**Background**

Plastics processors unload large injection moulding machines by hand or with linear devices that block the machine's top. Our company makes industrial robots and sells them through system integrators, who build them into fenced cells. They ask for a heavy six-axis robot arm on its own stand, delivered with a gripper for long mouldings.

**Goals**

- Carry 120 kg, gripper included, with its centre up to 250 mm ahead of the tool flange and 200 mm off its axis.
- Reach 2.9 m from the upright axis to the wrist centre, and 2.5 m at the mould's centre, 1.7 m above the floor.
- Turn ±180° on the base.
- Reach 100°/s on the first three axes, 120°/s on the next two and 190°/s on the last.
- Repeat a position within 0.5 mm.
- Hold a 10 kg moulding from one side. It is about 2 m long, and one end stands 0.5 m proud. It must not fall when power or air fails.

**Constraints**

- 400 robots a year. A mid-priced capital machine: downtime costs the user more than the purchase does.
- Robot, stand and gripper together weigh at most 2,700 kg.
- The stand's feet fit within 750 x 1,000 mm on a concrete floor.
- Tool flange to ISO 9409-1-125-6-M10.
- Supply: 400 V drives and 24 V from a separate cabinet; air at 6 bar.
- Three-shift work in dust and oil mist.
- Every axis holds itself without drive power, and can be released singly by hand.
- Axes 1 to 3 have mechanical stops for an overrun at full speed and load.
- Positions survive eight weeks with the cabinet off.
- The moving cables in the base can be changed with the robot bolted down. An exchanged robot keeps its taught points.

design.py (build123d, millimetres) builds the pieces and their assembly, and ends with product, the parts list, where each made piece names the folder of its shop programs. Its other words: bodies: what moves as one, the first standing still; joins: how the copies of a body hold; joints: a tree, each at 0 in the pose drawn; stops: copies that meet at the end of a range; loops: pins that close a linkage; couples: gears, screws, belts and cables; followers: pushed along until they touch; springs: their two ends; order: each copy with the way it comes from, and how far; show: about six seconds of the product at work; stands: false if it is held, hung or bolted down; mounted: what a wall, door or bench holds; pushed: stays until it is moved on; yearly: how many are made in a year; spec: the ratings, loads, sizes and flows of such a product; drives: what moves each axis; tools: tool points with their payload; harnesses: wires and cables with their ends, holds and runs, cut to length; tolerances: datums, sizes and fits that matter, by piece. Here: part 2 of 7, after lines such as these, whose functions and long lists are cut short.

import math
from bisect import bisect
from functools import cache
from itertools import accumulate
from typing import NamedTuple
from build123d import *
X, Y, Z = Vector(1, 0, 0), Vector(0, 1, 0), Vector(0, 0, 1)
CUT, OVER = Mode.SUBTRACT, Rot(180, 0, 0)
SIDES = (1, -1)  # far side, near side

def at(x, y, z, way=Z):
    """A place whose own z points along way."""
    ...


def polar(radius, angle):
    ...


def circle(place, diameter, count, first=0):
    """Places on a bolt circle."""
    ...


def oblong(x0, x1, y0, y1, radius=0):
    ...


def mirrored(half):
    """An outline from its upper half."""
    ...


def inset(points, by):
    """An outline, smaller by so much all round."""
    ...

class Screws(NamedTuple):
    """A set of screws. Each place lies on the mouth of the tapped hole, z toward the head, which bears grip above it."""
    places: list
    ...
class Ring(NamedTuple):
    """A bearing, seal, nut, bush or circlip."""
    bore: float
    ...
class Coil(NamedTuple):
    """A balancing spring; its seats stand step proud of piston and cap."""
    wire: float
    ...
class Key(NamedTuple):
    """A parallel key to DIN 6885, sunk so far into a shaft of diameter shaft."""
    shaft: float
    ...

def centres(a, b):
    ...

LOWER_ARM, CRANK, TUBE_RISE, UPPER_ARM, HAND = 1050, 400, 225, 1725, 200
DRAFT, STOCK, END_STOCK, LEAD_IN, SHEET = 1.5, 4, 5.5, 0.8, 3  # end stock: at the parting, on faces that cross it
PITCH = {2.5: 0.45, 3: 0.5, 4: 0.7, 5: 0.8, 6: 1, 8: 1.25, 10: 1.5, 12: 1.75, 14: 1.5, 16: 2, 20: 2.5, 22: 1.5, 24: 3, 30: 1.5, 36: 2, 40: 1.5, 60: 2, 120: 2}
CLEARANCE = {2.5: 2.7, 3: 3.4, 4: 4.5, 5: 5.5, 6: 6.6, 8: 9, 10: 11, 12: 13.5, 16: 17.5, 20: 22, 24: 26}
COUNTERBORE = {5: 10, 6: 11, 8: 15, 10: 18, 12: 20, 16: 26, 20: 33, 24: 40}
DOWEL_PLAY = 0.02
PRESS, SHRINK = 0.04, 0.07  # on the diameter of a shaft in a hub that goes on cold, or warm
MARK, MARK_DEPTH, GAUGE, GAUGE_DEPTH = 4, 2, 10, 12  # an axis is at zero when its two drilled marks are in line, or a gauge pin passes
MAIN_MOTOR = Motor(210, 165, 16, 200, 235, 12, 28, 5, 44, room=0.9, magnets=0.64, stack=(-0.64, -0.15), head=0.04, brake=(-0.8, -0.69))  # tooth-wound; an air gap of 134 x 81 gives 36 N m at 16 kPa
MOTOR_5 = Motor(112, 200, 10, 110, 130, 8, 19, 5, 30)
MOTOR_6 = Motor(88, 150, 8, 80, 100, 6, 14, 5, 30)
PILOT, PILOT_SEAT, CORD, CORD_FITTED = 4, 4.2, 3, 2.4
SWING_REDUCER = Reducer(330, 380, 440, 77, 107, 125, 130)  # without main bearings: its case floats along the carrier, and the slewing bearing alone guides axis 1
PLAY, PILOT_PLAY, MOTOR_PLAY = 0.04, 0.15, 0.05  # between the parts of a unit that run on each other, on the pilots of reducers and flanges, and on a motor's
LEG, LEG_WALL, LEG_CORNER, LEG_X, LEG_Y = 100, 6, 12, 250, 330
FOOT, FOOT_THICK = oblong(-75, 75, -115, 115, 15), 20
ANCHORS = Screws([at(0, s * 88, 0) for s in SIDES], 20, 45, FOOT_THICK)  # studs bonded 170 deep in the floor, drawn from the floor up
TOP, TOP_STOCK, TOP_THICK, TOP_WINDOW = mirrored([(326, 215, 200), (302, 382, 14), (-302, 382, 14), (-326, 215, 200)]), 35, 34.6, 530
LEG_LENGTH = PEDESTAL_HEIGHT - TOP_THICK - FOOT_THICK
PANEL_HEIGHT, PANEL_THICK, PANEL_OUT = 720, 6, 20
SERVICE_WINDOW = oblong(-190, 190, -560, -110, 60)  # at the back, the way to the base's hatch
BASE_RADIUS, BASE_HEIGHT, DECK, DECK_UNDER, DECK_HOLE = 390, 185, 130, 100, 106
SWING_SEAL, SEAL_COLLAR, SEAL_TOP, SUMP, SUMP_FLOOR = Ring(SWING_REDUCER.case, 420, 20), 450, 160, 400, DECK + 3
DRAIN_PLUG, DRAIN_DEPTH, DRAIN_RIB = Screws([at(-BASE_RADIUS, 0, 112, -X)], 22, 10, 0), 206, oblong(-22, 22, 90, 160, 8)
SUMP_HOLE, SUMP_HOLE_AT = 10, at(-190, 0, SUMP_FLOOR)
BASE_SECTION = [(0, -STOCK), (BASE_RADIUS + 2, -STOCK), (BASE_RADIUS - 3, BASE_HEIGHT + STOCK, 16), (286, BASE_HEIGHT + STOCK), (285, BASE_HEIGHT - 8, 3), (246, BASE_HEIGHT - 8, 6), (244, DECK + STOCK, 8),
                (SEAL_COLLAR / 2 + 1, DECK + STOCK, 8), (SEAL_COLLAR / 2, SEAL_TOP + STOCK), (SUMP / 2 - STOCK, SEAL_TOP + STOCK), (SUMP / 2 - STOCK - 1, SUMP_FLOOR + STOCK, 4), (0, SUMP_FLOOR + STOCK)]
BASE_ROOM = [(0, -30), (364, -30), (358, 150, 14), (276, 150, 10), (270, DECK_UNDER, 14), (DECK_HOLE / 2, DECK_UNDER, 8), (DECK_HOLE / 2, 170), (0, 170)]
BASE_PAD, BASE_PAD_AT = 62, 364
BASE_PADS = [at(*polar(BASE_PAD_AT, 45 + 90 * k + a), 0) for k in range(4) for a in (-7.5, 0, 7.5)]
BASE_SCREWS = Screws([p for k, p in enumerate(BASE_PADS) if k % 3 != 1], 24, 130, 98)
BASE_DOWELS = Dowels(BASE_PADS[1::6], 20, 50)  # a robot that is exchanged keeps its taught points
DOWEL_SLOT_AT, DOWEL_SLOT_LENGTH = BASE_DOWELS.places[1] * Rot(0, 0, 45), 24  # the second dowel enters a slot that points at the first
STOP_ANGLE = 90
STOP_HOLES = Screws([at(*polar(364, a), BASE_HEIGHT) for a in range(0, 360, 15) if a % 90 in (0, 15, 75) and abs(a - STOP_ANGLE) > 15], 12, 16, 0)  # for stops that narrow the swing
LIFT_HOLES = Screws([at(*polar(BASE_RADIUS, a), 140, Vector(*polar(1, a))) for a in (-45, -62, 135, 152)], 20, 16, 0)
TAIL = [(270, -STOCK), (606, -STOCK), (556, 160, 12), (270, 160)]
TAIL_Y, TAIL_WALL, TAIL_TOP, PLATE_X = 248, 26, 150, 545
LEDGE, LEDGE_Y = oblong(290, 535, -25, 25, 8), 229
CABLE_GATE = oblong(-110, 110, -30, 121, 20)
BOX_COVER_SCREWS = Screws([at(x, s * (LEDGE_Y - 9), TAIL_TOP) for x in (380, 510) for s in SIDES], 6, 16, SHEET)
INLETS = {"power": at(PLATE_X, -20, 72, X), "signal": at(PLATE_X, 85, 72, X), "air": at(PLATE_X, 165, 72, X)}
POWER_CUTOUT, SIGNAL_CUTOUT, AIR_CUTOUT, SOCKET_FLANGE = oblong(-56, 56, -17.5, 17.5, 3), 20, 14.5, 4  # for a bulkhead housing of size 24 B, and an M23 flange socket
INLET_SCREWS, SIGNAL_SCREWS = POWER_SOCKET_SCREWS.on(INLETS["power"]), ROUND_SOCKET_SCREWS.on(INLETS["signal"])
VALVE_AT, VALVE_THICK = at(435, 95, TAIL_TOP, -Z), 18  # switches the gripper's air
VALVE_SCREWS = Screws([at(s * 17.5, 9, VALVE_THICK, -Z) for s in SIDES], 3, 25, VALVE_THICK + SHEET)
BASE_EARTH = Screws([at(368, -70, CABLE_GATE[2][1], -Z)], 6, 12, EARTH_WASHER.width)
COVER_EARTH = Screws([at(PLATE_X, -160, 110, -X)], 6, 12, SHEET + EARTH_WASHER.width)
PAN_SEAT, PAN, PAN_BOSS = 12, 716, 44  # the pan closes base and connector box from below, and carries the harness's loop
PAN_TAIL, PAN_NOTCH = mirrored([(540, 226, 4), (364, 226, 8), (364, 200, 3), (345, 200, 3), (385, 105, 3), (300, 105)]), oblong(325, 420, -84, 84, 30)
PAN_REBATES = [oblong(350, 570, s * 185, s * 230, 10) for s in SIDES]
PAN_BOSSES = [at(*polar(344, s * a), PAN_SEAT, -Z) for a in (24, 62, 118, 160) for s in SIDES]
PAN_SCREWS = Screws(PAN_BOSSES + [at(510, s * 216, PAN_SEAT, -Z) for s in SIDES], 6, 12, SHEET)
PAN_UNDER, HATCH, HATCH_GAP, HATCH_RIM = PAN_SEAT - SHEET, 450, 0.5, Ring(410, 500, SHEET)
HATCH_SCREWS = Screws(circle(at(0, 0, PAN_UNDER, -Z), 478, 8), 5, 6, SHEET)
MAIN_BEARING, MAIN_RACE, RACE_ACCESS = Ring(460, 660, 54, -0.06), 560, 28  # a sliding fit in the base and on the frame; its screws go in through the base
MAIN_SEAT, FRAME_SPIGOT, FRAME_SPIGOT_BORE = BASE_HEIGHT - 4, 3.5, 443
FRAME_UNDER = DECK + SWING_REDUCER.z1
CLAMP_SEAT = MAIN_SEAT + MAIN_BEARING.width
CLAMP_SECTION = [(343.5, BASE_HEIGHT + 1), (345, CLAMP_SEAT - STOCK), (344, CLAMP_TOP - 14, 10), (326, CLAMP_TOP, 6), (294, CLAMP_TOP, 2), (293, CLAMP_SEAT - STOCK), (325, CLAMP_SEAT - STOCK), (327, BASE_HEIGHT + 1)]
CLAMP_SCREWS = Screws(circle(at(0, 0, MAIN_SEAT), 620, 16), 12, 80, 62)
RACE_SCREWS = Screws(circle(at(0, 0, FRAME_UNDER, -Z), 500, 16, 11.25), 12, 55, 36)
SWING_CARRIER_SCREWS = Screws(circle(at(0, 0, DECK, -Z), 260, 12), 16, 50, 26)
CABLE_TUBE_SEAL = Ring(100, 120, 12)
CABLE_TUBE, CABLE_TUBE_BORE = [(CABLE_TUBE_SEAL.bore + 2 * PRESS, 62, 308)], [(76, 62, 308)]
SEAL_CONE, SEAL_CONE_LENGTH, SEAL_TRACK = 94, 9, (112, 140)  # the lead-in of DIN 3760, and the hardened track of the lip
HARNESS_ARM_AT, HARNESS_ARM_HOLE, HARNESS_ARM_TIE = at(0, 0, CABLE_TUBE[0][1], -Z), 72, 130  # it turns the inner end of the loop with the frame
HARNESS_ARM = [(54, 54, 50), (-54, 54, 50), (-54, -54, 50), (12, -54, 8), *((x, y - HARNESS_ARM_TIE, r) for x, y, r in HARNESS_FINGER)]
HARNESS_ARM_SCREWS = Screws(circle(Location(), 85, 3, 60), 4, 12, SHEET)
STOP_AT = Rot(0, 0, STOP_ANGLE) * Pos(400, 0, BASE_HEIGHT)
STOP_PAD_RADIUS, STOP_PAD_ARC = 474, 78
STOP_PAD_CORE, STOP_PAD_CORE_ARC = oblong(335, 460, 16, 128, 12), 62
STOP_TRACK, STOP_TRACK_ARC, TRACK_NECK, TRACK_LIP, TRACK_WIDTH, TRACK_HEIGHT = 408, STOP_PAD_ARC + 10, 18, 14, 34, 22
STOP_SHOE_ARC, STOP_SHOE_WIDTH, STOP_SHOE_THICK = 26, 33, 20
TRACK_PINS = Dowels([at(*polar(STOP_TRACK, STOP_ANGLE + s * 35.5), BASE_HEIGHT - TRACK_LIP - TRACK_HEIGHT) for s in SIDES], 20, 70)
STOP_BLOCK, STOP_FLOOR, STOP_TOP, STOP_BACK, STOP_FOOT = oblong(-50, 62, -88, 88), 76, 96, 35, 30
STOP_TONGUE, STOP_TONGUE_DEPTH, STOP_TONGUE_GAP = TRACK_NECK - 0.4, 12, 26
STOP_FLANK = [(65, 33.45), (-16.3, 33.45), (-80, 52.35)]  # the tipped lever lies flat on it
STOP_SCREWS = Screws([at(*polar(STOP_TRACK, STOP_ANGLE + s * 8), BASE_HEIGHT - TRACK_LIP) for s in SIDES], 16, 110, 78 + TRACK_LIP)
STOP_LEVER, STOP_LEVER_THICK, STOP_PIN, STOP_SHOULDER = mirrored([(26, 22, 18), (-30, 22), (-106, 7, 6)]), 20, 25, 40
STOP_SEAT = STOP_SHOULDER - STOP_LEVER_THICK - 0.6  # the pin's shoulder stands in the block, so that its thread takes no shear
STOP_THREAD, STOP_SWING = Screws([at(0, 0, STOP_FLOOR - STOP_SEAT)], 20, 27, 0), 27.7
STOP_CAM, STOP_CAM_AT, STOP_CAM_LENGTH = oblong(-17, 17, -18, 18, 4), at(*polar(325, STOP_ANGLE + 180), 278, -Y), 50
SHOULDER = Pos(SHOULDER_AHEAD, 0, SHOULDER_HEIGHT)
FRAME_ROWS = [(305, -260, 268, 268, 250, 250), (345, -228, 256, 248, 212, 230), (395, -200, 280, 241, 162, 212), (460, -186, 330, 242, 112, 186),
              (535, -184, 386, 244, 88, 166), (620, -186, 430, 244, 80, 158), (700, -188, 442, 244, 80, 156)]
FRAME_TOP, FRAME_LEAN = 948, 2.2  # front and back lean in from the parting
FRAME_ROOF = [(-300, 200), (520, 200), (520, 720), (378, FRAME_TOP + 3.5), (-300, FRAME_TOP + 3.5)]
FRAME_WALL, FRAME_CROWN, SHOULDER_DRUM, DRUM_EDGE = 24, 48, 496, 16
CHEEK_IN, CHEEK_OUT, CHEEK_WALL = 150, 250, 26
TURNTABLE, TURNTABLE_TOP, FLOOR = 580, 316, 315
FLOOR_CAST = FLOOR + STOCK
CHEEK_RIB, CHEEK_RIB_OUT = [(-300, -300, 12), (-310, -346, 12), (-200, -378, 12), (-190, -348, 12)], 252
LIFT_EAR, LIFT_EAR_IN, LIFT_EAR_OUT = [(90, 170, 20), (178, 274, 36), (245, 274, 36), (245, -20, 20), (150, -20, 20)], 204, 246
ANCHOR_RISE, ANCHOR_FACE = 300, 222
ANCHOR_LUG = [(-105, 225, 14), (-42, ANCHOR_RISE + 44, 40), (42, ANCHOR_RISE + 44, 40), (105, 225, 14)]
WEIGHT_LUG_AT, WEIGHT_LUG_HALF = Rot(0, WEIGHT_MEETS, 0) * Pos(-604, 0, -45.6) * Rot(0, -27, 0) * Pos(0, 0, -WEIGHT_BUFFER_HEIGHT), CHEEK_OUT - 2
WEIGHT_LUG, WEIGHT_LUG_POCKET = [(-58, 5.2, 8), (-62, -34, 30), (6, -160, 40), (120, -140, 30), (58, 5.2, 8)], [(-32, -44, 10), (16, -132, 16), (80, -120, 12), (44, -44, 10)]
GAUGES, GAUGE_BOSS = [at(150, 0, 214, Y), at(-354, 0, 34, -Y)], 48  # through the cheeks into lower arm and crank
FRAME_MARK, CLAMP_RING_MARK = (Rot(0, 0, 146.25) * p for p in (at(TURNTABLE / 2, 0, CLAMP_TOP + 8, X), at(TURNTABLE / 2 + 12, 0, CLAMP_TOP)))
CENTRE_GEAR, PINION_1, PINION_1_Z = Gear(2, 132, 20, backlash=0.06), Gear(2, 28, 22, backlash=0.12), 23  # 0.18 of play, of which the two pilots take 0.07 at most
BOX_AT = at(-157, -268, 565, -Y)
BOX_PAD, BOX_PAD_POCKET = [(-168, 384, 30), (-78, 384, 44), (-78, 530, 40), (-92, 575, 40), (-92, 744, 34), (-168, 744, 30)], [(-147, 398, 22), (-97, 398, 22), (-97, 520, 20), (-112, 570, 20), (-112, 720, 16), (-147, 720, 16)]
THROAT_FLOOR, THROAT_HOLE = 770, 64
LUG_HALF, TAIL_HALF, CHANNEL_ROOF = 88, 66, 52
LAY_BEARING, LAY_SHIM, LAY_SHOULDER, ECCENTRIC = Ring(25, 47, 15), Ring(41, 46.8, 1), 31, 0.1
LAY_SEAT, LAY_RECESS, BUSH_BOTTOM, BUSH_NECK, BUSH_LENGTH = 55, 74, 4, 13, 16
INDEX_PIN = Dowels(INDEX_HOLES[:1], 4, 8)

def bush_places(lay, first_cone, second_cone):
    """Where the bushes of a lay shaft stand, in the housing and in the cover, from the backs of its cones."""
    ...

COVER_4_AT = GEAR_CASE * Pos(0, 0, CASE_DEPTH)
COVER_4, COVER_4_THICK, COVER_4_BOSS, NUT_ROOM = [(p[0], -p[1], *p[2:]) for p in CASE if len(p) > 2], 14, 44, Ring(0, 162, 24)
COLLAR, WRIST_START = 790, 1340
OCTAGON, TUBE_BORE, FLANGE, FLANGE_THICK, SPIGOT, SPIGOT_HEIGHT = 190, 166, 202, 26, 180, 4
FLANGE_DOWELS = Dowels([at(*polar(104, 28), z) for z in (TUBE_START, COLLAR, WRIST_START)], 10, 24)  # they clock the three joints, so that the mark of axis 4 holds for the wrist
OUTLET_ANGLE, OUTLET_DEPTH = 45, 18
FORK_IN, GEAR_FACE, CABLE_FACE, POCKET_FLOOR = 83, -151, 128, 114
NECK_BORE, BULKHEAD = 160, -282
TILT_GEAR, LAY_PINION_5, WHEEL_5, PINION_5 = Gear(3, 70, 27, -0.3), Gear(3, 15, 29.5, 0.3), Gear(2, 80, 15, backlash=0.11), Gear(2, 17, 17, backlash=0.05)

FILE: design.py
LAY_5 = (-centres(TILT_GEAR, LAY_PINION_5), 0)
BEVEL = (LAY_5[0] - centres(WHEEL_5, PINION_5), 0)
BEVEL_CASE, BEVEL_FLANGE = 110, 20
MOTOR_5_AT = at(BULKHEAD - BEVEL_FLANGE, 0, 0, X)
MOTOR_5_SCREWS = MOTOR_5.screws(45, BEVEL_FLANGE).on(MOTOR_5_AT)
TILT_BEARING, TILT_SEAL, PINION_BEARING = Ring(100, 140, 25, 0.05), Ring(95, 120, 6), Ring(25, 47, 12, 0.012)
NOSE_BEARING, NOSE_Z, NOSE_PLAY = Ring(20, 47, 14, 0.012), 57, 0.02  # in the cover: it takes 71% of the pinion's tooth force, and with a shim shuts the shaft in between the two bearings
TILT_GEAR_ROOM = 221  # milled round the gear
TILT_ABUTMENT = Ring(0, 131, 5)  # room for the cage between cup and seal
TILT_CUP_DEPTH = POCKET_FLOOR - FORK_IN - TILT_SEAL.width - TILT_ABUTMENT.width
TILT_SHIM, TILT_CAP, PINION_SEAL, PINION_WALL = Ring(100.2, 120, 1), Ring(0, 95, 10), Ring(24, 40, 7), 20
LAY_SHAFT_5 = [(LAY_BEARING.shaft, -11, 3), (LAY_SHOULDER, 3, 5.5), (LAY_PINION_5.tip, 5.5, 35), (36 + SHRINK, 35, 52), (LAY_SHOULDER, 52, 54), (LAY_BEARING.shaft, 54, 68)]  # the wheel's shrink fit holds twice the peak torque
BUSHES_5 = bush_places(LAY_5, LAY_SHAFT_5[0][2], LAY_SHAFT_5[-1][1])
LAY_KEY_5, BEVEL_KEY = Key(36, 8, 7, 16, 4), Key(16, 5, 5, 40, 3)  # the second passes 1.7 inside the lip of the pinion's seal
WHEEL_5_BLANK, WHEEL_5_BORE = [(50, 35, 37), (WHEEL_5.tip, 37, 52)], [(36, 35, 52)]
PINION_SHAFT_5 = [(BEVEL_KEY.shaft - 0.02, -120, -62), (PINION_SEAL.bore, -51, -13), (PINION_BEARING.shaft, -13, 0), (28.5, 0, 36), (PINION_5.tip, 36, 53), (27, 53, NOSE_Z),
                  (NOSE_BEARING.shaft, NOSE_Z, NOSE_Z + NOSE_BEARING.width - 0.5)]
BEVEL_KEY_Z, LAY_KEY_5_Z = -93, 44
TILT = mirrored([(98, 70, 12), (-72, 62, 45)])
TILT_HALF, TILT_SEAT, TILT_PILOT, TILT_FACE, TILT_ROOM = 80, 76, 89.07, 102, oblong(-58, 58, -50, 50, 28)
TRUNNION_AT = [at(0, s * TILT_SEAT, 0, Y * s) for s in SIDES]
# Both hubs: a pilot, the lead-in of DIN 3760, and the seal's track, which passes 2.5 clear through the bearing's bore
TILT_HUB, TILT_RECESS = [(89, 0, 3), (TILT_SEAL.bore, 9, 18)], Ring(0, 100, 1)
TILT_GEAR_BLANK, TILT_GEAR_BORE = [*TILT_HUB, (TILT_BEARING.shaft, 18, 43), (112, 43, 45), (TILT_GEAR.tip, 45, 72)], [(40, 0, 49), (TILT_CAP.outer, 49, 72)]
TRUNNION, TRUNNION_BORE = [*TILT_HUB, (TILT_BEARING.shaft, 18, 43 + TILT_SHIM.width), (112, 43 + TILT_SHIM.width, 48)], [(48, 0, 44), (53, 48, 48)]
TILT_GEAR_SCREWS = Screws(circle(Location(), 70, 8), 10, 65, 49)
TRUNNION_SCREWS = Screws(circle(Location(), 72, 6), 8, 55, 39)

# Axis 6: z runs back from the reducer's output face
HAND_AT = at(HAND - 24, 0, 0, -X)
MOTOR_6_AT = at(TILT_FACE, 0, 0, X)
ADAPTER, ADAPTER_BORE = [(160, 52, 74)], [(124, 52, 58.5), (30, 58.5, 74 - PILOT_SEAT), (80, 74 - PILOT_SEAT, 74)]
GREASE_PLUGS = Screws([Rot(0, 0, a) * at(ADAPTER[0][0] / 2, 0, 65, X) for a in (45, 225)], 8, 8, 0)  # fresh grease goes in at one, and drives the old out at the other
GREASE_WAY, GREASE_PORT, GREASE_DEPTH = 5, 4, 22
GREASE_WAYS = circle(at(0, 0, ADAPTER_BORE[0][2], -Z), ADAPTER[0][0] - 2 * GREASE_DEPTH + 3, 2, -45)
MOTOR_6_SCREWS = MOTOR_6.screws(16).on(MOTOR_6_AT)
HAND_SCREWS = Screws(circle(at(TILT_FACE, 0, 0, X), 143, 8, 22.5), 8, 55, 44)
TOOL_FLANGE, TOOL_FLANGE_BORE = [(122, -28, -18), (160, -18, 0)], [(100, -28, -24), (24, -24, -8), (80, -8, 0)]  # ISO 9409-1-125-6-M10; its own screws are sunk under the floor of the centring recess
TOOL_SEAT = at(0, 0, HAND_AT.position.X - HAND, -Z)
TOOL_FLANGE_SCREWS = Screws(circle(Pos(TOOL_SEAT.position), 56, 6), 10, 25, 6)
TOOL_SCREWS = Screws(circle(Location(), 125, 6, 30), 10, 30, 16)
TOOL_DOWEL, TOOL_DOWEL_AT = 10, Pos(62.5, 0, 0)
ADAPTER_MARK, FLANGE_MARK = at(0, -80, 58, -Y), at(80, 0, -9, X)

# Spring units: z runs from the eye on the elbow shaft toward the frame
SPRING_Y, SPRING_TUBE, SPRING_BORE, SPRING_TOP, SPRING_SPIGOT, SPRING_END = 252, 200, 185, 95, 101, 675
SPRING_DOME = [(0, 46), (62, 54, 40), (SPRING_TUBE / 2, 72, 18), (SPRING_TUBE / 2, SPRING_TOP + 15), (0, SPRING_TOP + 15)]
SPRING_CAP, SPRING_CAP_BORE, SPRING_CLIP, ROD_BUSH = [(112, 630, 635), (145, 635, 640), (184.7, 640, 663)], [(34, 630, 663)], Ring(168, 190, 4), Ring(30.08, 34 + PRESS, 30)
BREATHER, BREATHER_AT = 5, Pos(45, 0, 663)
# The springs are wound in opposite hands. Over the whole stroke the shear stress swings by 380 and 365 MPa, up to 705; they are of 54SiCr6, shot-peened, preset and ground flat
OUTER_SPRING, INNER_SPRING = Coil(16, 180, 11, 700, 0), Coil(12, 140, 14, 630, 5)
JACK_SCREWS = Screws(circle(at(0, 0, 62, -Z), 130, 2, 45), 12, 16, 0)  # long screws in their place push the piston out, and hold the unit at length for fitting
SPRING_SHORTEST = LOWER_ARM - ANCHOR_RISE
PISTON_ROD = [(20, -643, -599), (16, -599, -593), (30, -593, -76), (16, -76, -71), (20, -71, -49)]  # z from the lower eye
PISTON_ROD_FLATS = (24, -86, -68)  # beyond the bush's track
PISTON, PISTON_BORE = [(184.6, -621, -603), (145, -603, -598), (112, -598, -593)], [(20.2, -621, -593)]  # grey iron, greased
LOWER_EYE, LOWER_EYE_WIDTH, LOWER_EYE_BEARING, LOWER_EYE_CLIP = 86, 40, Ring(30, 62, 25), Ring(54, 65, 2)
LOWER_EYE_THREAD = Screws([at(0, 0, PISTON_ROD[2][2], -Z)], 20, 27, 0)
M20_NUT, FITTING_NUT = Ring(20, 30, 18), Ring(14, 19, 4)
ANCHOR_PIN = [(24, -50, -21), (19.5, -21, -14), (31.97, -14, 0), (40, 0, 15), (35.5, 15, 17.5), (30, 17.5, 40), (27.5, 40, 42), (30, 42, 55)]
ANCHOR_PILOT, ANCHOR_THREAD, ANCHOR_FLATS, ANCHOR_NUT = 15, Screws([at(0, 0, -15)], 24, 35, 0), (36, 0, 17.5), Ring(30, 45, 10.5)

# Harness holders: a clip's bundle runs along its y, a bracket's along its z
MAIN_BUNDLE, ARM_BUNDLE, HAND_BUNDLE, TOOL_BUNDLE, HOSE = 30, 22, 12, 14, 8
CLIP_BAND, CLIP_WIDTH = 2.5, 15
CLIPS = {"gate": (at(374, 0, 121, -Z) * Rot(0, 0, 90), MAIN_BUNDLE), "channel": (at(-150, 0, CHANNEL_ROOF, -Z) * Rot(0, 0, 90), ARM_BUNDLE),
         "trunnion": (Rot(0, 0, 150) * Pos(-52, 0, TRUNNION[-1][2]), HAND_BUNDLE)}
FORK_CLIPS = [at(x, POCKET_FLOOR, s * 94, Y) * Rot(0, 0, s * 90) for x, s in ((-105, -1), (-25, 1))]
HOSE_CLIPS = [at(x, 0, OCTAGON / 2) * Rot(0, 0, 90) for x in (600, 960, 1200)]
# Air hose and tool cable take the twist of axis 4 in one sleeve, up to a clip on a pad inside the tube's front end; from there they run back to their outlets, which carry no strain
INNER_PAD, INNER_PAD_WALL = oblong(-14, 14, -40, 40), 18
INNER_PAD_AT = Rot(-OUTLET_ANGLE, 0, 0) * Pos(COLLAR - 50, 0, OCTAGON / 2 - INNER_PAD_WALL)
INNER_CLIP = INNER_PAD_AT * OVER * Rot(0, 0, 90)
BRACKET_FOOT, BRACKET_HALF, BRACKET_TONGUE, BRACKET_HEIGHT, LONG_BRACKET_HEIGHT = 76, 22, 9, 60, 190
BRACKET_SCREWS = Screws([at(64, s * 12, 0) for s in SIDES], 6, 12, SHEET)
BRACKETS = {"frame": Pos(MAIN_BUNDLE / 2, 0, FLOOR_CAST), "throat": Rot(0, 0, 90) * Pos(ARM_BUNDLE / 2, 0, THROAT_FLOOR), "rear": COVER_4_AT * Rot(0, 0, -90) * Pos(12, 0, COVER_4_BOSS),
            "wrist": MOTOR_5_AT * at(24, 0, -MOTOR_5.length, -Z) * Rot(0, 0, 180)}
WRIST_BRACKET_SCREWS = BRACKET_SCREWS.on(BRACKETS["wrist"])

# Gripper: z out from the tool flange, y along its rails
POST_FOOT, POST_FOOT_BORE, POST, POST_WALL = [(79.92, -6, 0), (160, 0, 16)], [(50, -6, 16)], 80, 5
RAIL, RAIL_WALL, RAIL_X, RAIL_Z, RAIL_ENDS = 40, 3, 100, 210, (-1700, 460)
SADDLE, SADDLE_THICK = oblong(-130, 130, -85, 200, 15), 12
POST_LENGTH = RAIL_Z - RAIL / 2 - SADDLE_THICK - POST_FOOT[-1][2]
RUNGS = (-1665, -1200, -700, -300, 250)
HORN_Y, HORN_LENGTH, HORN_RUNGS = 420, 260, (40, 140, 240)
BAR, BAR_WALL, CLAMP_RISE = 30, 2, 40
CROSS_BAR, CROSS_BAR_X, CROSS_BAR_Y = 620, 135, (-130, -970, -1570)
BAR_CLAMP = oblong(-15, 15, -32, 32, 3)
BAR_SCREWS = Screws([at(0, s * 22.5, RAIL / 2 - RAIL_WALL) for s in SIDES], 6, 50, RAIL_WALL + CLAMP_RISE)
NUT_ACCESS, PLUG_DEPTH, PLUG_HEAD = 16, 12, 4
BOOMS, BOOM, BOOM_SKEW = (-45, 60), 400, -12
FRONT_BAR, FRONT_BAR_X, FRONT_BAR_ALONG = 810, -28, 260
CUP_X, FRONT_CUP_X = (-150, 300), (-290, 205)
CUP, CUP_HEIGHT, STEM, STEM_ENDS, STEM_ASIDE = 60, 43, 16, (-40, 70), 28
EJECTOR, EJECTOR_HEIGHT, EJECTOR_AT = oblong(-60, 60, -25, 25, 4), 30, Pos(0, 120, RAIL_Z - RAIL / 2)
EJECTOR_SCREWS = Screws([at(s * 52, 0, 0) for s in SIDES], 5, 40, EJECTOR_HEIGHT)
GUSSET, GUSSET_THICK, GUSSET_HOLE, GUSSET_HOLE_AT = [(10, -10, 4), (10, 250, 4), (-20, 250, 10), (-215, 20, 10), (-215, -10, 4)], 5, 56, Pos(-72, 76)  # along the rail and up the horn
WEB, WEB_THICK, WEB_Y = oblong(RAIL / 2 - RAIL_X, RAIL_X - RAIL / 2, -115, 115), 4, -565
# A manifold in the head and one at the foot each share a vacuum line between two cups; the inlet lies toward their y
SHELF, SHELF_THICK = oblong(RAIL / 2 - RAIL_X, RAIL_X - RAIL / 2, -30, 30), 10
SHELVES = [Pos(0, HORN_Y + RAIL / 2, RAIL_Z + RAIL / 2 + sum(HORN_RUNGS[:2]) / 2) * Rot(-90, 0, 0), Pos(0, -1380, RAIL_Z + RAIL / 2)]
MANIFOLD, MANIFOLD_HEIGHT = oblong(-52, 52, -18, 18, 3), 32
MANIFOLD_SCREWS = Screws([at(s * 43, 0, 0) for s in SIDES], 5, 40, MANIFOLD_HEIGHT)
# Rests and the nest at the foot stand on rods, level with the drawn-in cups, and steady the moulding
REST, NEST, REST_HEIGHT = oblong(-25, 25, -22, 22, 5), oblong(-125, 125, -40, 40), 34
REST_X, NEST_X, NEST_SPAN, NEST_FENCE, NEST_FENCE_HEIGHT = ((0, -175), (1, 205), (1, 385), (2, 205), (2, 385)), 110, 170, 18, 22  # a rest's bar, and its place along it
REST_ROD, REST_SCREW = [(STEM, -34, STEM_ENDS[1])], Screws([Location()], 8, 35, 22)
NEST_SCREWS = REST_SCREW.on(*(Pos(s * NEST_SPAN / 2, 0) for s in SIDES))


# ---------------------------------------------------------------- features

def outline(points, place=Plane.XY):
    """A sketch through corners (x, y) or (x, y, radius)."""
    corners, runs = [Vector(p[0], p[1]) for p in points], []
    for k, p in enumerate(points):
        here = corners[k]
        a, b = (corners[k - 1] - here).normalized(), (corners[(k + 1) % len(points)] - here).normalized()
        if len(p) < 3 or not p[2]:
            runs.append([here])
            continue
        half = math.radians(a.get_angle(b)) / 2
        back = p[2] / math.tan(half)
        runs.append([here + a * back, here + (a + b).normalized() * (p[2] / math.sin(half) - p[2]), here + b * back])
    if sum(a.cross(b).Z for a, b in zip(corners, corners[1:] + corners[:1])) < 0:
        runs = [run[::-1] for run in runs[::-1]]
    edges = []
    for run, following in zip(runs, runs[1:] + runs[:1]):
        edges += [Edge.make_three_point_arc(*run)] if len(run) > 1 else []
        edges += [Edge.make_line(run[-1], following[0])] if (run[-1] - following[0]).length > 1e-6 else []
    return place * Face(Wire(edges))


def side_plane(y):
    """Sketch plane for a side view: x along, z up."""
    return Plane.XZ.offset(-y)


def spin(section, place=Location(), mode=Mode.ADD):
    """Revolves a section (radius, z) about the z of place."""
    revolve(place * outline(section, Plane.XZ), Axis(place), mode=mode)


def prism(points, place, z0, z1, mode=Mode.ADD):
    extrude(outline(points, place * Pos(0, 0, z0)), z1 - z0, dir=Plane(place).z_dir, mode=mode)


def across(points, y0, y1, mode=Mode.ADD, place=Location()):
    """Extrudes a side view from y0 to y1."""
    prism(points, place * Plane.XZ.location, -y0, -y1, mode)


def rounds(places, diameter, z0, z1, mode=CUT):
    """A plain bore, or with Mode.ADD a boss, at each place."""
    with Locations(*[p * Pos(0, 0, (z0 + z1) / 2) for p in (places if isinstance(places, list) else [places])]):
        Cylinder(diameter / 2, abs(z1 - z0), mode=mode)


def seat(place, diameter, depth):
    """A bored seat under the face at place, with a lead-in."""
    r = diameter / 2
    spin([(0, 0), (r + LEAD_IN, 0), (r, -LEAD_IN), (r, -depth), (0, -depth)], place, CUT)


def boss(place, diameter, height, edge=4):
    """A cast boss with draft; diameter holds at its top."""
    spin([(0, 0), (diameter / 2 + height * math.tan(math.radians(DRAFT)), 0), (diameter / 2, height, edge), (0, height)], place)


def drum(place, diameter, z0, z1, edge=6):
    """A cast drum that is widest at its parting, z = 0."""
    r, lean = diameter / 2, math.tan(math.radians(DRAFT))
    spin([(0, z0), (r + z0 * lean, z0, edge), (r, 0), (r - z1 * lean, z1, edge), (0, z1)], place)


def pad(points, place, height, edge=0, draft=DRAFT):
    """A cast pad: the outline rises with draft to a rounded edge."""
    way = Plane(place).z_dir * math.copysign(1, height)
    with BuildPart() as part:
        face = outline(points, place)
        extrude(face if height > 0 else -face, abs(height), dir=way, taper=draft)
        if edge:
            fillet(part.faces().sort_by(Axis((0, 0, 0), way))[-1].edges(), edge)
    return part.part


def slab(points, y0, y1, edge=0, parting=0):
    """A cast body from its side view, with draft both ways from the parting."""
    with BuildPart() as part:
        add([pad(points, side_plane(parting).location, parting - y, edge) for y in (y0, y1)])
    return part.part


def drafted(side_view, half, place=Location()):
    """Trims the part to a side view that shrinks both ways from the parting, which gives its ends draft."""
    add(place * slab(side_view, -half, half), mode=Mode.INTERSECT)


def stepped(steps, inside=False, edge=LEAD_IN):
    """The line (radius, z) along steps (diameter, z0, z1), with a chamfer on each corner that stands out. A cone spans a gap between two steps."""
    line, way = [], -1 if inside else 1
    for k, (d, z0, z1) in enumerate(steps):
        rises = [way * (d - steps[j][0]) / 2 * (abs(steps[j][end] - z) < 1e-6) if 0 <= j < len(steps) else 9 for j, end, z in ((k - 1, 2, z0), (k + 1, 1, z1))]
        a, b = (min(edge, rise, z1 - z0) for rise in rises)
        line += [(d / 2 - way * a, z0), (d / 2, z0 + a)] if a > 0 else [(d / 2, z0)]
        line += [(d / 2, z1 - b), (d / 2 - way * b, z1)] if b > 0 else [(d / 2, z1)]
    return [p for k, p in enumerate(line) if not k or math.dist(p, line[k - 1]) > 1e-6]


def turned(outside, inside=None, place=Location(), mode=Mode.ADD):
    """A turned body from its outer and inner steps."""
    bore = stepped(inside, True) if inside else [(0, outside[0][1]), (0, outside[-1][2])]
    spin(stepped(outside) + bore[::-1], place, mode)


def tapped(screws, through=0):
    """Tapped holes; blind ones are drilled three pitches deeper."""
    r, core = screws.d / 2, (screws.d - PITCH[screws.d]) / 2
    floor = screws.depth + 3 * PITCH[screws.d]
    section = [(r, -through), (0, -through)] if through else [(r, -screws.depth), (core, -screws.depth), (core, -floor), (0, -floor - core * math.tan(math.radians(20)))]
    with BuildPart() as hole:
        spin([(0, 0), (r, 0), *section])
    add([p * hole.part for p in screws.places], mode=CUT)


def reamed(places, d, depth):
    """Blind holes for dowels."""
    for place in places:
        spin([(0, 0), (d / 2, 0), (d / 2, -depth), (0, -depth - d / 2 * math.tan(math.radians(31)))], place, CUT)


def marked(place):
    """A zero mark on the face at place."""
    reamed([place * Pos(0, 0, 2)], MARK, MARK_DEPTH + 2)


def sector(section, middle, arc, mode=Mode.ADD):
    """Revolves a section (radius, z) through an arc about the direction middle."""
    revolve(Rot(0, 0, middle - arc / 2) * outline(section, Plane.XZ), Axis.Z, arc, mode=mode)


def bush_seat(place, depth, pin=INDEX_PIN):
    """The seat of an eccentric bush that stands at place, depth under the face, with the recess for its rim and the hole for its pin."""
    floor = pin.places[0].position.Z
    rounds(place, LAY_RECESS, floor, depth)
    seat(place * Pos(0, 0, floor), LAY_SEAT, floor)
    reamed([place * p for p in pin.places], pin.d, pin.depth)


def cleared(screws, sunk=0, start=0):
    """Clearance holes, counterbored so far above the heads' seat."""
    rounds(screws.places, CLEARANCE[screws.d], start, screws.grip)
    if sunk:
        rounds(screws.places, COUNTERBORE[screws.d], screws.grip, screws.grip + sunk)


def rib(x, y0, y1, z0, z1, n, mid, slope, side):
    """The outline across X at x: y0 to y1 wide at height mid, z0 to z1 high. n: 2 an ellipse, 3 full, 6 nearly square; (above, below) if they differ. Both halves lean in from mid by slope, the draft."""
    y, half, edges = (y0 + y1) / 2, (y1 - y0) / 2, []
    for high, power in zip((z1 - mid, z0 - mid), n if isinstance(n, tuple) else (n, n)):
        if abs(high) < 1e-6:
            edges.append(Edge.make_line((x, y1, mid), (x, y0, mid)))
            continue
        lean = min(slope * abs(high), 0.6 * half)
        turns = [k * math.pi / 400 for k in range(401)]
        rise = [abs(math.sin(t)) ** (2 / power) if 0 < k < 400 else 0 for k, t in enumerate(turns)]
        fine = [Vector(x, y + (half - lean * r) * math.copysign(abs(math.cos(t)) ** (2 / power), math.cos(t)), mid + high * r) for t, r in zip(turns, rise)]
        run = [0, *accumulate((b - a).length for a, b in zip(fine, fine[1:]))]
        spots = [(bisect(run, s := run[-1] * k / 12) - 1, s) for k in range(1, 12)]
        points = [fine[0], *(fine[i] + (fine[i + 1] - fine[i]) * ((s - run[i]) / (run[i + 1] - run[i])) for i, s in spots), fine[-1]]
        ways = [Vector(0, -lean, way * high).normalized() * (run[-1] / 12) for way in (1, -1)]
        edges.append(Edge.make_spline(points, ways, parameters=list(range(13)), scale=False))
    return Wire([edges[side < 0], Edge.make_line((x, y0, mid), (x, y1, mid))] if side else edges)


def rounded(s, depth, how):
    """Rows that close the end s over depth: a "dome", a barrel about "y" or "z" (which narrows at its tip, for draft), or "flat" with an edge of that radius."""
    x, y0, y1, z0, z1, n, mid = s
    y, out = (y0 + y1) / 2, []
    for f in (0.12, 0.2, 0.3, 0.4, 0.5, 0.6, 0.7, 0.8, 0.87, 0.93, 0.97, 0.99, 1):
        fy, fz = {"dome": (f, f), "y": (1, f), "z": (f, 1 - (1 - f) ** 4 * 1.3), "flat": (1, 1)}[how]
        edge = abs(depth) * (1 - f) * (how == "flat")
        out.append((x + depth * (1 - math.sqrt(1 - f * f)), y + (y0 - y) * fy + edge, y + (y1 - y) * fy - edge, mid + (z0 - mid) * fz + edge, mid + (z1 - mid) * fz - edge, n, mid))
    return out


def even(rows):
    """Rows at even steps, on curves that pass through the given ones and never overshoot them: a loft through uneven sections bulges."""
    flat = [(*r[:5], *(r[5] if isinstance(r[5], tuple) else (r[5], r[5])), r[6]) for r in rows]
    steps = [math.hypot(b[0] - a[0], max(abs(v - u) for u, v in zip(a[1:5], b[1:5]))) for a, b in zip(flat, flat[1:])]
    rates = [[(v - u) / h for u, v in zip(a, b)] for a, b, h in zip(flat, flat[1:], steps)]
    slopes = [rates[0], *([2 * p * q / (p + q) if p * q > 0 else 0 for p, q in zip(a, b)] for a, b in zip(rates, rates[1:])), rates[-1]]
    out, count = [], min(max(round(sum(steps) / 15), 20), 40)
    for i in range(count):
        s, k = i * sum(steps) / (count - 1), 0
        while k < len(steps) - 1 and s > steps[k]:
            s, k = s - steps[k], k + 1
        t, h = s / steps[k], steps[k]
        r = [(1 + 2 * t) * (1 - t) ** 2 * a + t * (1 - t) ** 2 * h * p + t * t * (3 - 2 * t) * b + t * t * (t - 1) * h * q for a, b, p, q in zip(flat[k], flat[k + 1], slopes[k], slopes[k + 1])]
        out.append((*r[:5], (r[5], r[6]), r[7]))
    return out


def laid(rows, wall, start, end, past):
    rows = [(*r[:5], r[5] if len(r) > 5 else 2.5, r[6] if len(r) > 6 else (r[3] + r[4]) / 2) for r in rows]
    if wall:
        slope = lambda k, i: (rows[min(k + 1, len(rows) - 1)][i] - rows[max(k - 1, 0)][i]) / (rows[min(k + 1, len(rows) - 1)][0] - rows[max(k - 1, 0)][0])
        rows = [(r[0], *(r[i] + wall * math.hypot(1, slope(k, i)) * (1 if i % 2 else -1) for i in range(1, 5)), *r[5:]) for k, r in enumerate(rows)]
    for way, how in ((1, start), (-1, end)):
        first, rest = (rows[0], rows[1:]) if way > 0 else (rows[-1], rows[-2::-1])
        first = (first[0] + way * (wall if how else -past * bool(wall)), *first[1:])
        rows = ((rounded(first, way * max(how[0] - wall, 1), how[1]) if how else [first]) + rest)[::way]
    return even(rows)


def body(rows, wall=0.0, start=None, end=None, side=0, past=1.0, draft=1.5, plane=Plane.XY):
    """A smooth solid along X through rows (x, y0, y1, z0, z1, n, mid); n and mid may be left off; mid = z0 (a flat bottom) is for solid bodies with square or dome ends only.
    start, end: (depth, "dome", "y", "z" or "flat") closes that end inside the first or last x, round or with an edge radius, and the next row lies further in than depth; None cuts it square and leaves it open.
    With wall: the room inside, which runs past an open end. side: 1 or -1 gives only what lies above or below mid; a room then reaches 1 past it, so that a half shell is the one less the other. plane: where X, Y and Z lie."""
    rows = [(*r[:6], r[6] - side * bool(wall)) for r in laid(rows, wall, start, end, past)]
    near = [(rows[max(k - 1, 0)], rows[min(k + 1, len(rows) - 1)]) for k in range(len(rows))]
    steep = [min(math.hypot(1, max(abs(b[1] - a[1]), abs(b[2] - a[2])) / (b[0] - a[0])), 4) for a, b in near]
    return Solid.make_loft([plane * rib(*r, math.tan(math.radians(draft)) * s, side) for r, s in zip(rows, steep)])


@cache
def teeth(gear):
    """Sketch of a spur gear with 20 degree involute teeth; a tooth stands on +x."""
    m, z, angle = gear.module, gear.teeth, math.radians(20)
    base, root, tip = m * z / 2 * math.cos(angle), m * (z / 2 - 1.25 + gear.shift), gear.tip / 2
    involute = lambda a: math.tan(a) - a
    at_base = (math.pi / 2 + 2 * gear.shift * math.tan(angle) - gear.backlash / m) / z + involute(angle)
    half = lambda r: math.degrees(at_base - involute(math.acos(min(1, base / r))))
    low = max(base, root)
    radii = [low + (tip - low) * t for t in ((0, 0.5, 1) if z > 40 else (0, 0.1, 0.3, 0.62, 1))]
    edges = []
    for k in range(z):
        point = lambda r, side, tooth=k: Vector(*polar(r, 360 * tooth / z + side * half(r)))
        for side in SIDES:
            edges += [Edge.make_three_point_arc(*(point(r, side) for r in radii[j:j + 3])) for j in range(0, len(radii) - 1, 2)]
            edges += [Edge.make_line(point(root, side), point(low, side))] if low > root else []
        edges += [Edge.make_three_point_arc(point(tip, -1), point(tip, 0), point(tip, 1)), Edge.make_line(point(root, 1), point(root, -1, k + 1))]
    return Face(Wire(edges))


def cut_teeth(gear, z0):
    """Cuts the gaps into a blank, from z0 over the gear's width."""
    rim = Face(Wire.make_circle(gear.tip / 2 + 1), [teeth(gear).outer_wire()])
    extrude(Pos(0, 0, z0) * rim, gear.width, dir=Z, mode=CUT)


def keyway(key, middle):
    """A shaft's keyway on its +x side."""
    prism(oblong(-key.width / 2, key.width / 2, -key.length / 2, key.length / 2, key.width / 2), at(key.floor, 0, middle, X), 0, key.height, CUT)


def key_slot(key, z0, z1):
    """A hub's keyway on its +x side."""
    prism(oblong(0, key.roof, -key.width / 2, key.width / 2), Location(), z0, z1, CUT)


def flats(across_flats, z0, z1):
    for s in SIDES:
        prism(oblong(s * across_flats / 2, s * across_flats, -across_flats, across_flats), Location(), z0, z1, CUT)


def faced(place, diameter, stock=20):
    """Takes the casting's stock off above place."""
    rounds(place, diameter, 0, stock)


def spigot(place, diameter=SPIGOT - PILOT_PLAY, height=SPIGOT_HEIGHT, over=300):
    """Faces a flange, and leaves the spigot that centres it."""
    r = diameter / 2
    spin([(0, height), (r - LEAD_IN, height), (r, height - LEAD_IN), (r, 0), (over / 2, 0), (over / 2, 20), (0, 20)], place, CUT)


def eye_bore(place, width, bearing, clip):
    """A bearing's seat between a shoulder and a circlip; place is the eye's middle."""
    seat(place * Pos(0, 0, width / 2), bearing.seat, (width + bearing.width) / 2)
    rounds(place, clip.bore, -width, width)
    rounds(place, clip.outer, bearing.width / 2, bearing.width / 2 + clip.width + 0.15)


def dowelled(*joints, place=Location()):
    """The holes for the dowels of a length of the forearm: a sliding fit at its rear joint and a tight one at its front joint, each given by its number or None."""
    for number, places, play in zip(joints, (FLANGE_DOWELS.above, FLANGE_DOWELS.places), (DOWEL_PLAY, 0)):
        if number is not None:
            reamed([place * places[number]], FLANGE_DOWELS.d + play, FLANGE_DOWELS.depth)


def clip_screw(place, bundle):
    return Screws([place * Pos(bundle / 2 + 10, 0)], 6, 12, CLIP_BAND)


# ---------------------------------------------------------------- pedestal

def make_pedestal_top():
    with BuildPart() as part:
        prism(TOP, Location(), -TOP_THICK, 0)
        rounds(Location(), TOP_WINDOW, -TOP_THICK, 0)
        tapped(BASE_SCREWS, TOP_THICK)
        reamed(BASE_DOWELS.places, BASE_DOWELS.d, BASE_DOWELS.depth)
    return part.part


def box_tube(side, wall, corner, length):
    with BuildPart() as part:
        with BuildSketch():
            RectangleRounded(side, side, corner)
            RectangleRounded(side - 2 * wall, side - 2 * wall, corner - wall, mode=CUT)
        extrude(amount=length)
    return part.part


@cache
def make_pedestal_leg():
    return box_tube(LEG, LEG_WALL, LEG_CORNER, LEG_LENGTH)


@cache
def make_pedestal_foot():
    with BuildPart() as part:
        prism(FOOT, Location(), 0, FOOT_THICK)
        cleared(ANCHORS)
        rounds(Location(), CLEARANCE[20], 0, FOOT_THICK)  # vents the leg
    return part.part


def panel(span):
    with BuildPart() as part:
        prism(oblong(LEG / 2 - span, span - LEG / 2, -PANEL_HEIGHT, 0), Location(), 0, PANEL_THICK)
    return part.part


@cache
def make_side_panel():
    return panel(LEG_X)


def make_end_panel():
    return panel(LEG_Y)


def make_service_panel():
    with BuildPart() as part:
        add(panel(LEG_Y))
        prism(SERVICE_WINDOW, Location(), 0, PANEL_THICK, CUT)
    return part.part

# ---------------------------------------------------------------- base and axis 1

@cache
def base_skin():
    with BuildPart() as part:
        spin(BASE_SECTION)
        for s in SIDES:
            with BuildPart() as wall:
                add(pad(oblong(280, 620, s * TAIL_Y - TAIL_WALL / 2, s * TAIL_Y + TAIL_WALL / 2), at(0, 0, -STOCK), 170))
                across(TAIL, -300, 300, Mode.INTERSECT)
                fillet([e for e in wall.edges() if e.center().Z > 0 and e.center().X > 300 and abs(e.tangent_at(0.5).Y) < 0.5], 5)
            add(pad(LEDGE, at(0, s * LEDGE_Y, -STOCK), TAIL_TOP + STOCK))
        with BuildPart():  # the pad for the stop's track
            boss(at(0, 0, -STOCK), 2 * STOP_PAD_RADIUS, BASE_HEIGHT + 2 * STOCK, 0)
            add(pad(mirrored([polar(700, STOP_PAD_ARC / 2 + 1), polar(385, STOP_PAD_ARC / 2 + 1)]), Rot(0, 0, STOP_ANGLE) * Pos(0, 0, -STOCK), BASE_HEIGHT + 2 * STOCK), mode=Mode.INTERSECT)
    return part.part


@cache
def base_room():
    with BuildPart() as part:
        spin(BASE_ROOM)
        sector(STOP_PAD_CORE, STOP_ANGLE, STOP_PAD_CORE_ARC)
        rounds(BASE_PADS, BASE_PAD, -STOCK, BASE_HEIGHT)
        rounds(PAN_BOSSES, PAN_BOSS, PAN_SEAT - BASE_HEIGHT, 0)
        prism(CABLE_GATE, at(0, 0, 0, X), 320, 430)
        prism(DRAIN_RIB, at(0, 0, 0, X), -BASE_RADIUS, SUMP_HOLE_AT.position.X + 25, CUT)
    return part.part


def dowel_slot():
    """Sketch of the slot's floor."""
    with BuildSketch(DOWEL_SLOT_AT * up(BASE_DOWELS.depth)) as slot:
        SlotOverall(DOWEL_SLOT_LENGTH, BASE_DOWELS.d + DOWEL_PLAY)
    return slot.sketch


def make_base():
    with BuildPart() as part:
        add(base_skin())
        add(base_room(), mode=CUT)
        faced(at(0, 0, 0, -Z), 1400)
        faced(at(0, 0, BASE_HEIGHT), 1400)
        seat(at(0, 0, BASE_HEIGHT), MAIN_BEARING.seat, BASE_HEIGHT - MAIN_SEAT)
        faced(at(0, 0, SEAL_TOP), SEAL_COLLAR + 10)
        rounds(Location(), SUMP, SUMP_FLOOR, SEAL_TOP)
        seat(at(0, 0, SEAL_TOP), SWING_SEAL.outer, SWING_SEAL.width)
        seat(at(0, 0, SUMP_FLOOR), SWING_REDUCER.carrier, SUMP_FLOOR - DECK)
        reamed(DRAIN_PLUG.places, DRAIN_PLUG.d - PITCH[DRAIN_PLUG.d], DRAIN_DEPTH)
        reamed([SUMP_HOLE_AT], SUMP_HOLE, SUMP_FLOOR - DRAIN_PLUG.places[0].position.Z)
        for width, top in ((TRACK_NECK, BASE_HEIGHT), (TRACK_WIDTH, BASE_HEIGHT - TRACK_LIP)):
            sector(oblong(STOP_TRACK - width / 2, STOP_TRACK + width / 2, BASE_HEIGHT - TRACK_LIP - TRACK_HEIGHT, top), STOP_ANGLE, STOP_TRACK_ARC, CUT)
        reamed([p * Pos(0, 0, TRACK_LIP + TRACK_HEIGHT) for p in TRACK_PINS.places], TRACK_PINS.d, TRACK_LIP + TRACK_HEIGHT + TRACK_PINS.depth)
        for rebate in PAN_REBATES:
            prism(rebate, Location(), 0, PAN_SEAT, CUT)
        reamed(BASE_DOWELS.above[:1], BASE_DOWELS.d + DOWEL_PLAY, BASE_DOWELS.depth)
        extrude(dowel_slot(), BASE_DOWELS.depth, dir=-Z, mode=CUT)
        seat(at(0, 0, DECK), CABLE_TUBE_SEAL.outer, CABLE_TUBE_SEAL.width + 0.5)
        cleared(BASE_SCREWS, BASE_HEIGHT)
        cleared(SWING_CARRIER_SCREWS, 10)
        rounds(RACE_SCREWS.places, RACE_ACCESS, 0, FRAME_UNDER - DECK_UNDER + 10)
        for screws in (CLAMP_SCREWS, STOP_HOLES, LIFT_HOLES, DRAIN_PLUG, BOX_COVER_SCREWS, BASE_EARTH, PAN_SCREWS, clip_screw(*CLIPS["gate"])):
            tapped(screws)
    return part.part


def make_base_pan():
    under = Pos(0, 0, PAN_UNDER)
    with BuildPart() as part:
        rounds(under, PAN, 0, SHEET, Mode.ADD)
        for k in range(4):
            prism(PAN_NOTCH, under * Rot(0, 0, 45 + 90 * k), 0, SHEET, CUT)
        prism(PAN_TAIL, under, 0, SHEET)
        rounds(under, HATCH + 2 * HATCH_GAP, 0, SHEET)
        cleared(PAN_SCREWS)
        tapped(HATCH_SCREWS, SHEET)
    return part.part


def make_pan_hatch():
    with BuildPart() as part:
        rounds(Location(), HATCH, PAN_UNDER, PAN_SEAT, Mode.ADD)
    return part.part


def make_hatch_rim():
    with BuildPart() as part:
        spin(oblong(HATCH_RIM.bore / 2, HATCH_RIM.outer / 2, PAN_UNDER - HATCH_RIM.width, PAN_UNDER))
        cleared(HATCH_SCREWS)
    return part.part


COVER_TOP = mirrored([(PLATE_X - 2 * SHEET, 234), (322, 234), (395, 108, 340)])
COVER_DROP = 6


def make_connector_cover():
    """One sheet, folded down to carry the sockets."""
    half, bend = COVER_TOP[0][1], at(PLATE_X - 2 * SHEET, 0, TAIL_TOP - SHEET, Y)
    with BuildPart() as part:
        rounds(bend, 4 * SHEET, -half, half, Mode.ADD)
        rounds(bend, 2 * SHEET, -half, half)
        prism(oblong(0, 9, -9, 0), bend, -half, half, Mode.INTERSECT)
        prism(COVER_TOP, Location(), TAIL_TOP, TAIL_TOP + SHEET)
        prism(oblong(-half, half, COVER_DROP, TAIL_TOP - SHEET), at(PLATE_X, 0, 0, X), -SHEET, 0)
        cleared(BOX_COVER_SCREWS)
        prism(POWER_CUTOUT, INLETS["power"], -SHEET, 0, CUT)
        rounds(INLETS["signal"], SIGNAL_CUTOUT, -SHEET, 0)
        rounds(INLETS["air"], AIR_CUTOUT, -SHEET, 0)
        cleared(INLET_SCREWS)
        tapped(SIGNAL_SCREWS, SHEET)
        cleared(COVER_EARTH)
        cleared(VALVE_SCREWS.on(VALVE_AT))
    return part.part


@cache
def clamp_ring_skin():
    with BuildPart() as part:
        spin(CLAMP_SECTION)
    return part.part


def make_clamp_ring():
    with BuildPart() as part:
        add(clamp_ring_skin())
        seat(at(0, 0, BASE_HEIGHT + 1, -Z), MAIN_BEARING.outer + 0.2, CLAMP_SEAT - BASE_HEIGHT - 1)
        cleared(CLAMP_SCREWS, 20)
        marked(CLAMP_RING_MARK)
    return part.part


def make_cable_tube():
    (d, low, _), = CABLE_TUBE
    with BuildPart() as part:
        turned(CABLE_TUBE, CABLE_TUBE_BORE)
        spin([(SEAL_CONE / 2, low), (d / 2, low), (d / 2, low + SEAL_CONE_LENGTH)], mode=CUT)
        tapped(HARNESS_ARM_SCREWS.on(HARNESS_ARM_AT))
    return part.part


def make_harness_arm():
    with BuildPart() as part:
        prism(HARNESS_ARM, Location(), 0, SHEET)
        rounds(Location(), HARNESS_ARM_HOLE, 0, SHEET)
        cleared(HARNESS_ARM_SCREWS)
    return part.part


def make_stop_shoe():
    top = BASE_HEIGHT - TRACK_LIP
    with BuildPart() as part:
        sector(oblong(STOP_TRACK - STOP_SHOE_WIDTH / 2, STOP_TRACK + STOP_SHOE_WIDTH / 2, top - STOP_SHOE_THICK, top), STOP_ANGLE, STOP_SHOE_ARC)
        tapped(STOP_SCREWS, STOP_SHOE_THICK)
    return part.part


def make_stop_block():
    with BuildPart() as part:
        prism(STOP_BLOCK, Location(), -STOP_TONGUE_DEPTH, STOP_TOP)
        for s in SIDES:
            spin(oblong(STOP_TRACK + s * STOP_TONGUE / 2, STOP_TRACK + s * 80, -STOP_TONGUE_DEPTH, 0), STOP_AT.inverse() * Pos(0, 0, BASE_HEIGHT), CUT)
        prism(oblong(STOP_BACK, 100, -100, 100), Location(), STOP_FOOT, STOP_TOP, CUT)
        prism(mirrored(STOP_FLANK), Location(), STOP_FLOOR, STOP_TOP, CUT)
        cleared(STOP_SCREWS.within(STOP_AT), 20)
        rounds(STOP_SCREWS.within(STOP_AT).places, STOP_TONGUE_GAP, 0, TRACK_LIP)
        rounds(STOP_THREAD.places, STOP_PIN + 0.1, 0, STOP_SEAT)
        tapped(STOP_THREAD)
    return part.part


def make_stop_lever():
    with BuildPart() as part:
        prism(STOP_LEVER, Location(), 0, STOP_LEVER_THICK)
        rounds(Location(), STOP_PIN + 0.6, 0, STOP_LEVER_THICK)
    return part.part


PINION_1_BLANK = [(46, MAIN_MOTOR.collar, PINION_1_Z), (PINION_1.tip, PINION_1_Z, PINION_1_Z + PINION_1.width)]
PINION_1_BORE = [(MAIN_MOTOR.shaft, MAIN_MOTOR.collar, PINION_1_BLANK[-1][2])]


def make_swing_pinion():
    with BuildPart() as part:
        turned(PINION_1_BLANK, PINION_1_BORE)
        cut_teeth(PINION_1, PINION_1_Z)
        key_slot(MAIN_MOTOR.key, *PINION_1_BORE[0][1:])
    return part.part


# ---------------------------------------------------------------- frame

def frame_bowl(rows, wall=0):
    """The lofted bowl and the straight walls over it, or the room that lies so far inside them."""
    def section(z, back, front, half, back_radius, front_radius):
        lean = half * math.tan(math.radians(FRAME_LEAN))
        return outline(mirrored([(front - wall, 0), (front - wall - lean, half - wall, front_radius - wall), (back + wall + lean, half - wall, back_radius - wall), (back + wall, 0)]), up(z))
    with BuildPart() as part:
        extrude(section(*rows[-1]), FRAME_TOP - wall - rows[-1][0], dir=Z)
        fillet(part.faces().sort_by(Axis.Z)[-1].edges(), FRAME_CROWN - wall)
        drafted(inset(FRAME_ROOF, wall), 300)
        add(Solid.make_loft([section(*row).outer_wire() for row in rows], ruled=bool(wall)))
    return part.part


@cache
def frame_skin():
    with BuildPart() as part:
        add(frame_bowl(FRAME_ROWS))
        spin([(0, FRAME_UNDER - STOCK), (TURNTABLE / 2, FRAME_UNDER - STOCK), (TURNTABLE / 2, TURNTABLE_TOP, 20), (0, TURNTABLE_TOP + 100)])
        drum(SHOULDER * at(0, 0, 0, Y), SHOULDER_DRUM + 12, -CHEEK_OUT, CHEEK_OUT, DRUM_EDGE)
        add(SHOULDER * slab(LIFT_EAR, -LIFT_EAR_OUT, LIFT_EAR_OUT, 10))
        add(SHOULDER * slab(ANCHOR_LUG, -ANCHOR_FACE - STOCK, ANCHOR_FACE + STOCK, 6))
        add(SHOULDER * WEIGHT_LUG_AT * slab(WEIGHT_LUG, -WEIGHT_LUG_HALF, WEIGHT_LUG_HALF))
        add(pad(CHEEK_RIB, SHOULDER * side_plane(0).location, CHEEK_RIB_OUT, 3))
        drum(SHOULDER * GAUGES[1], GAUGE_BOSS + 12, -CHEEK_OUT, CHEEK_OUT)
        add(pad(BOX_PAD, side_plane(0).location, STOCK - BOX_AT.position.Y))
        add(pad(STOP_CAM, STOP_CAM_AT * Pos(0, 0, -STOP_CAM_LENGTH), STOP_CAM_LENGTH))
    return part.part
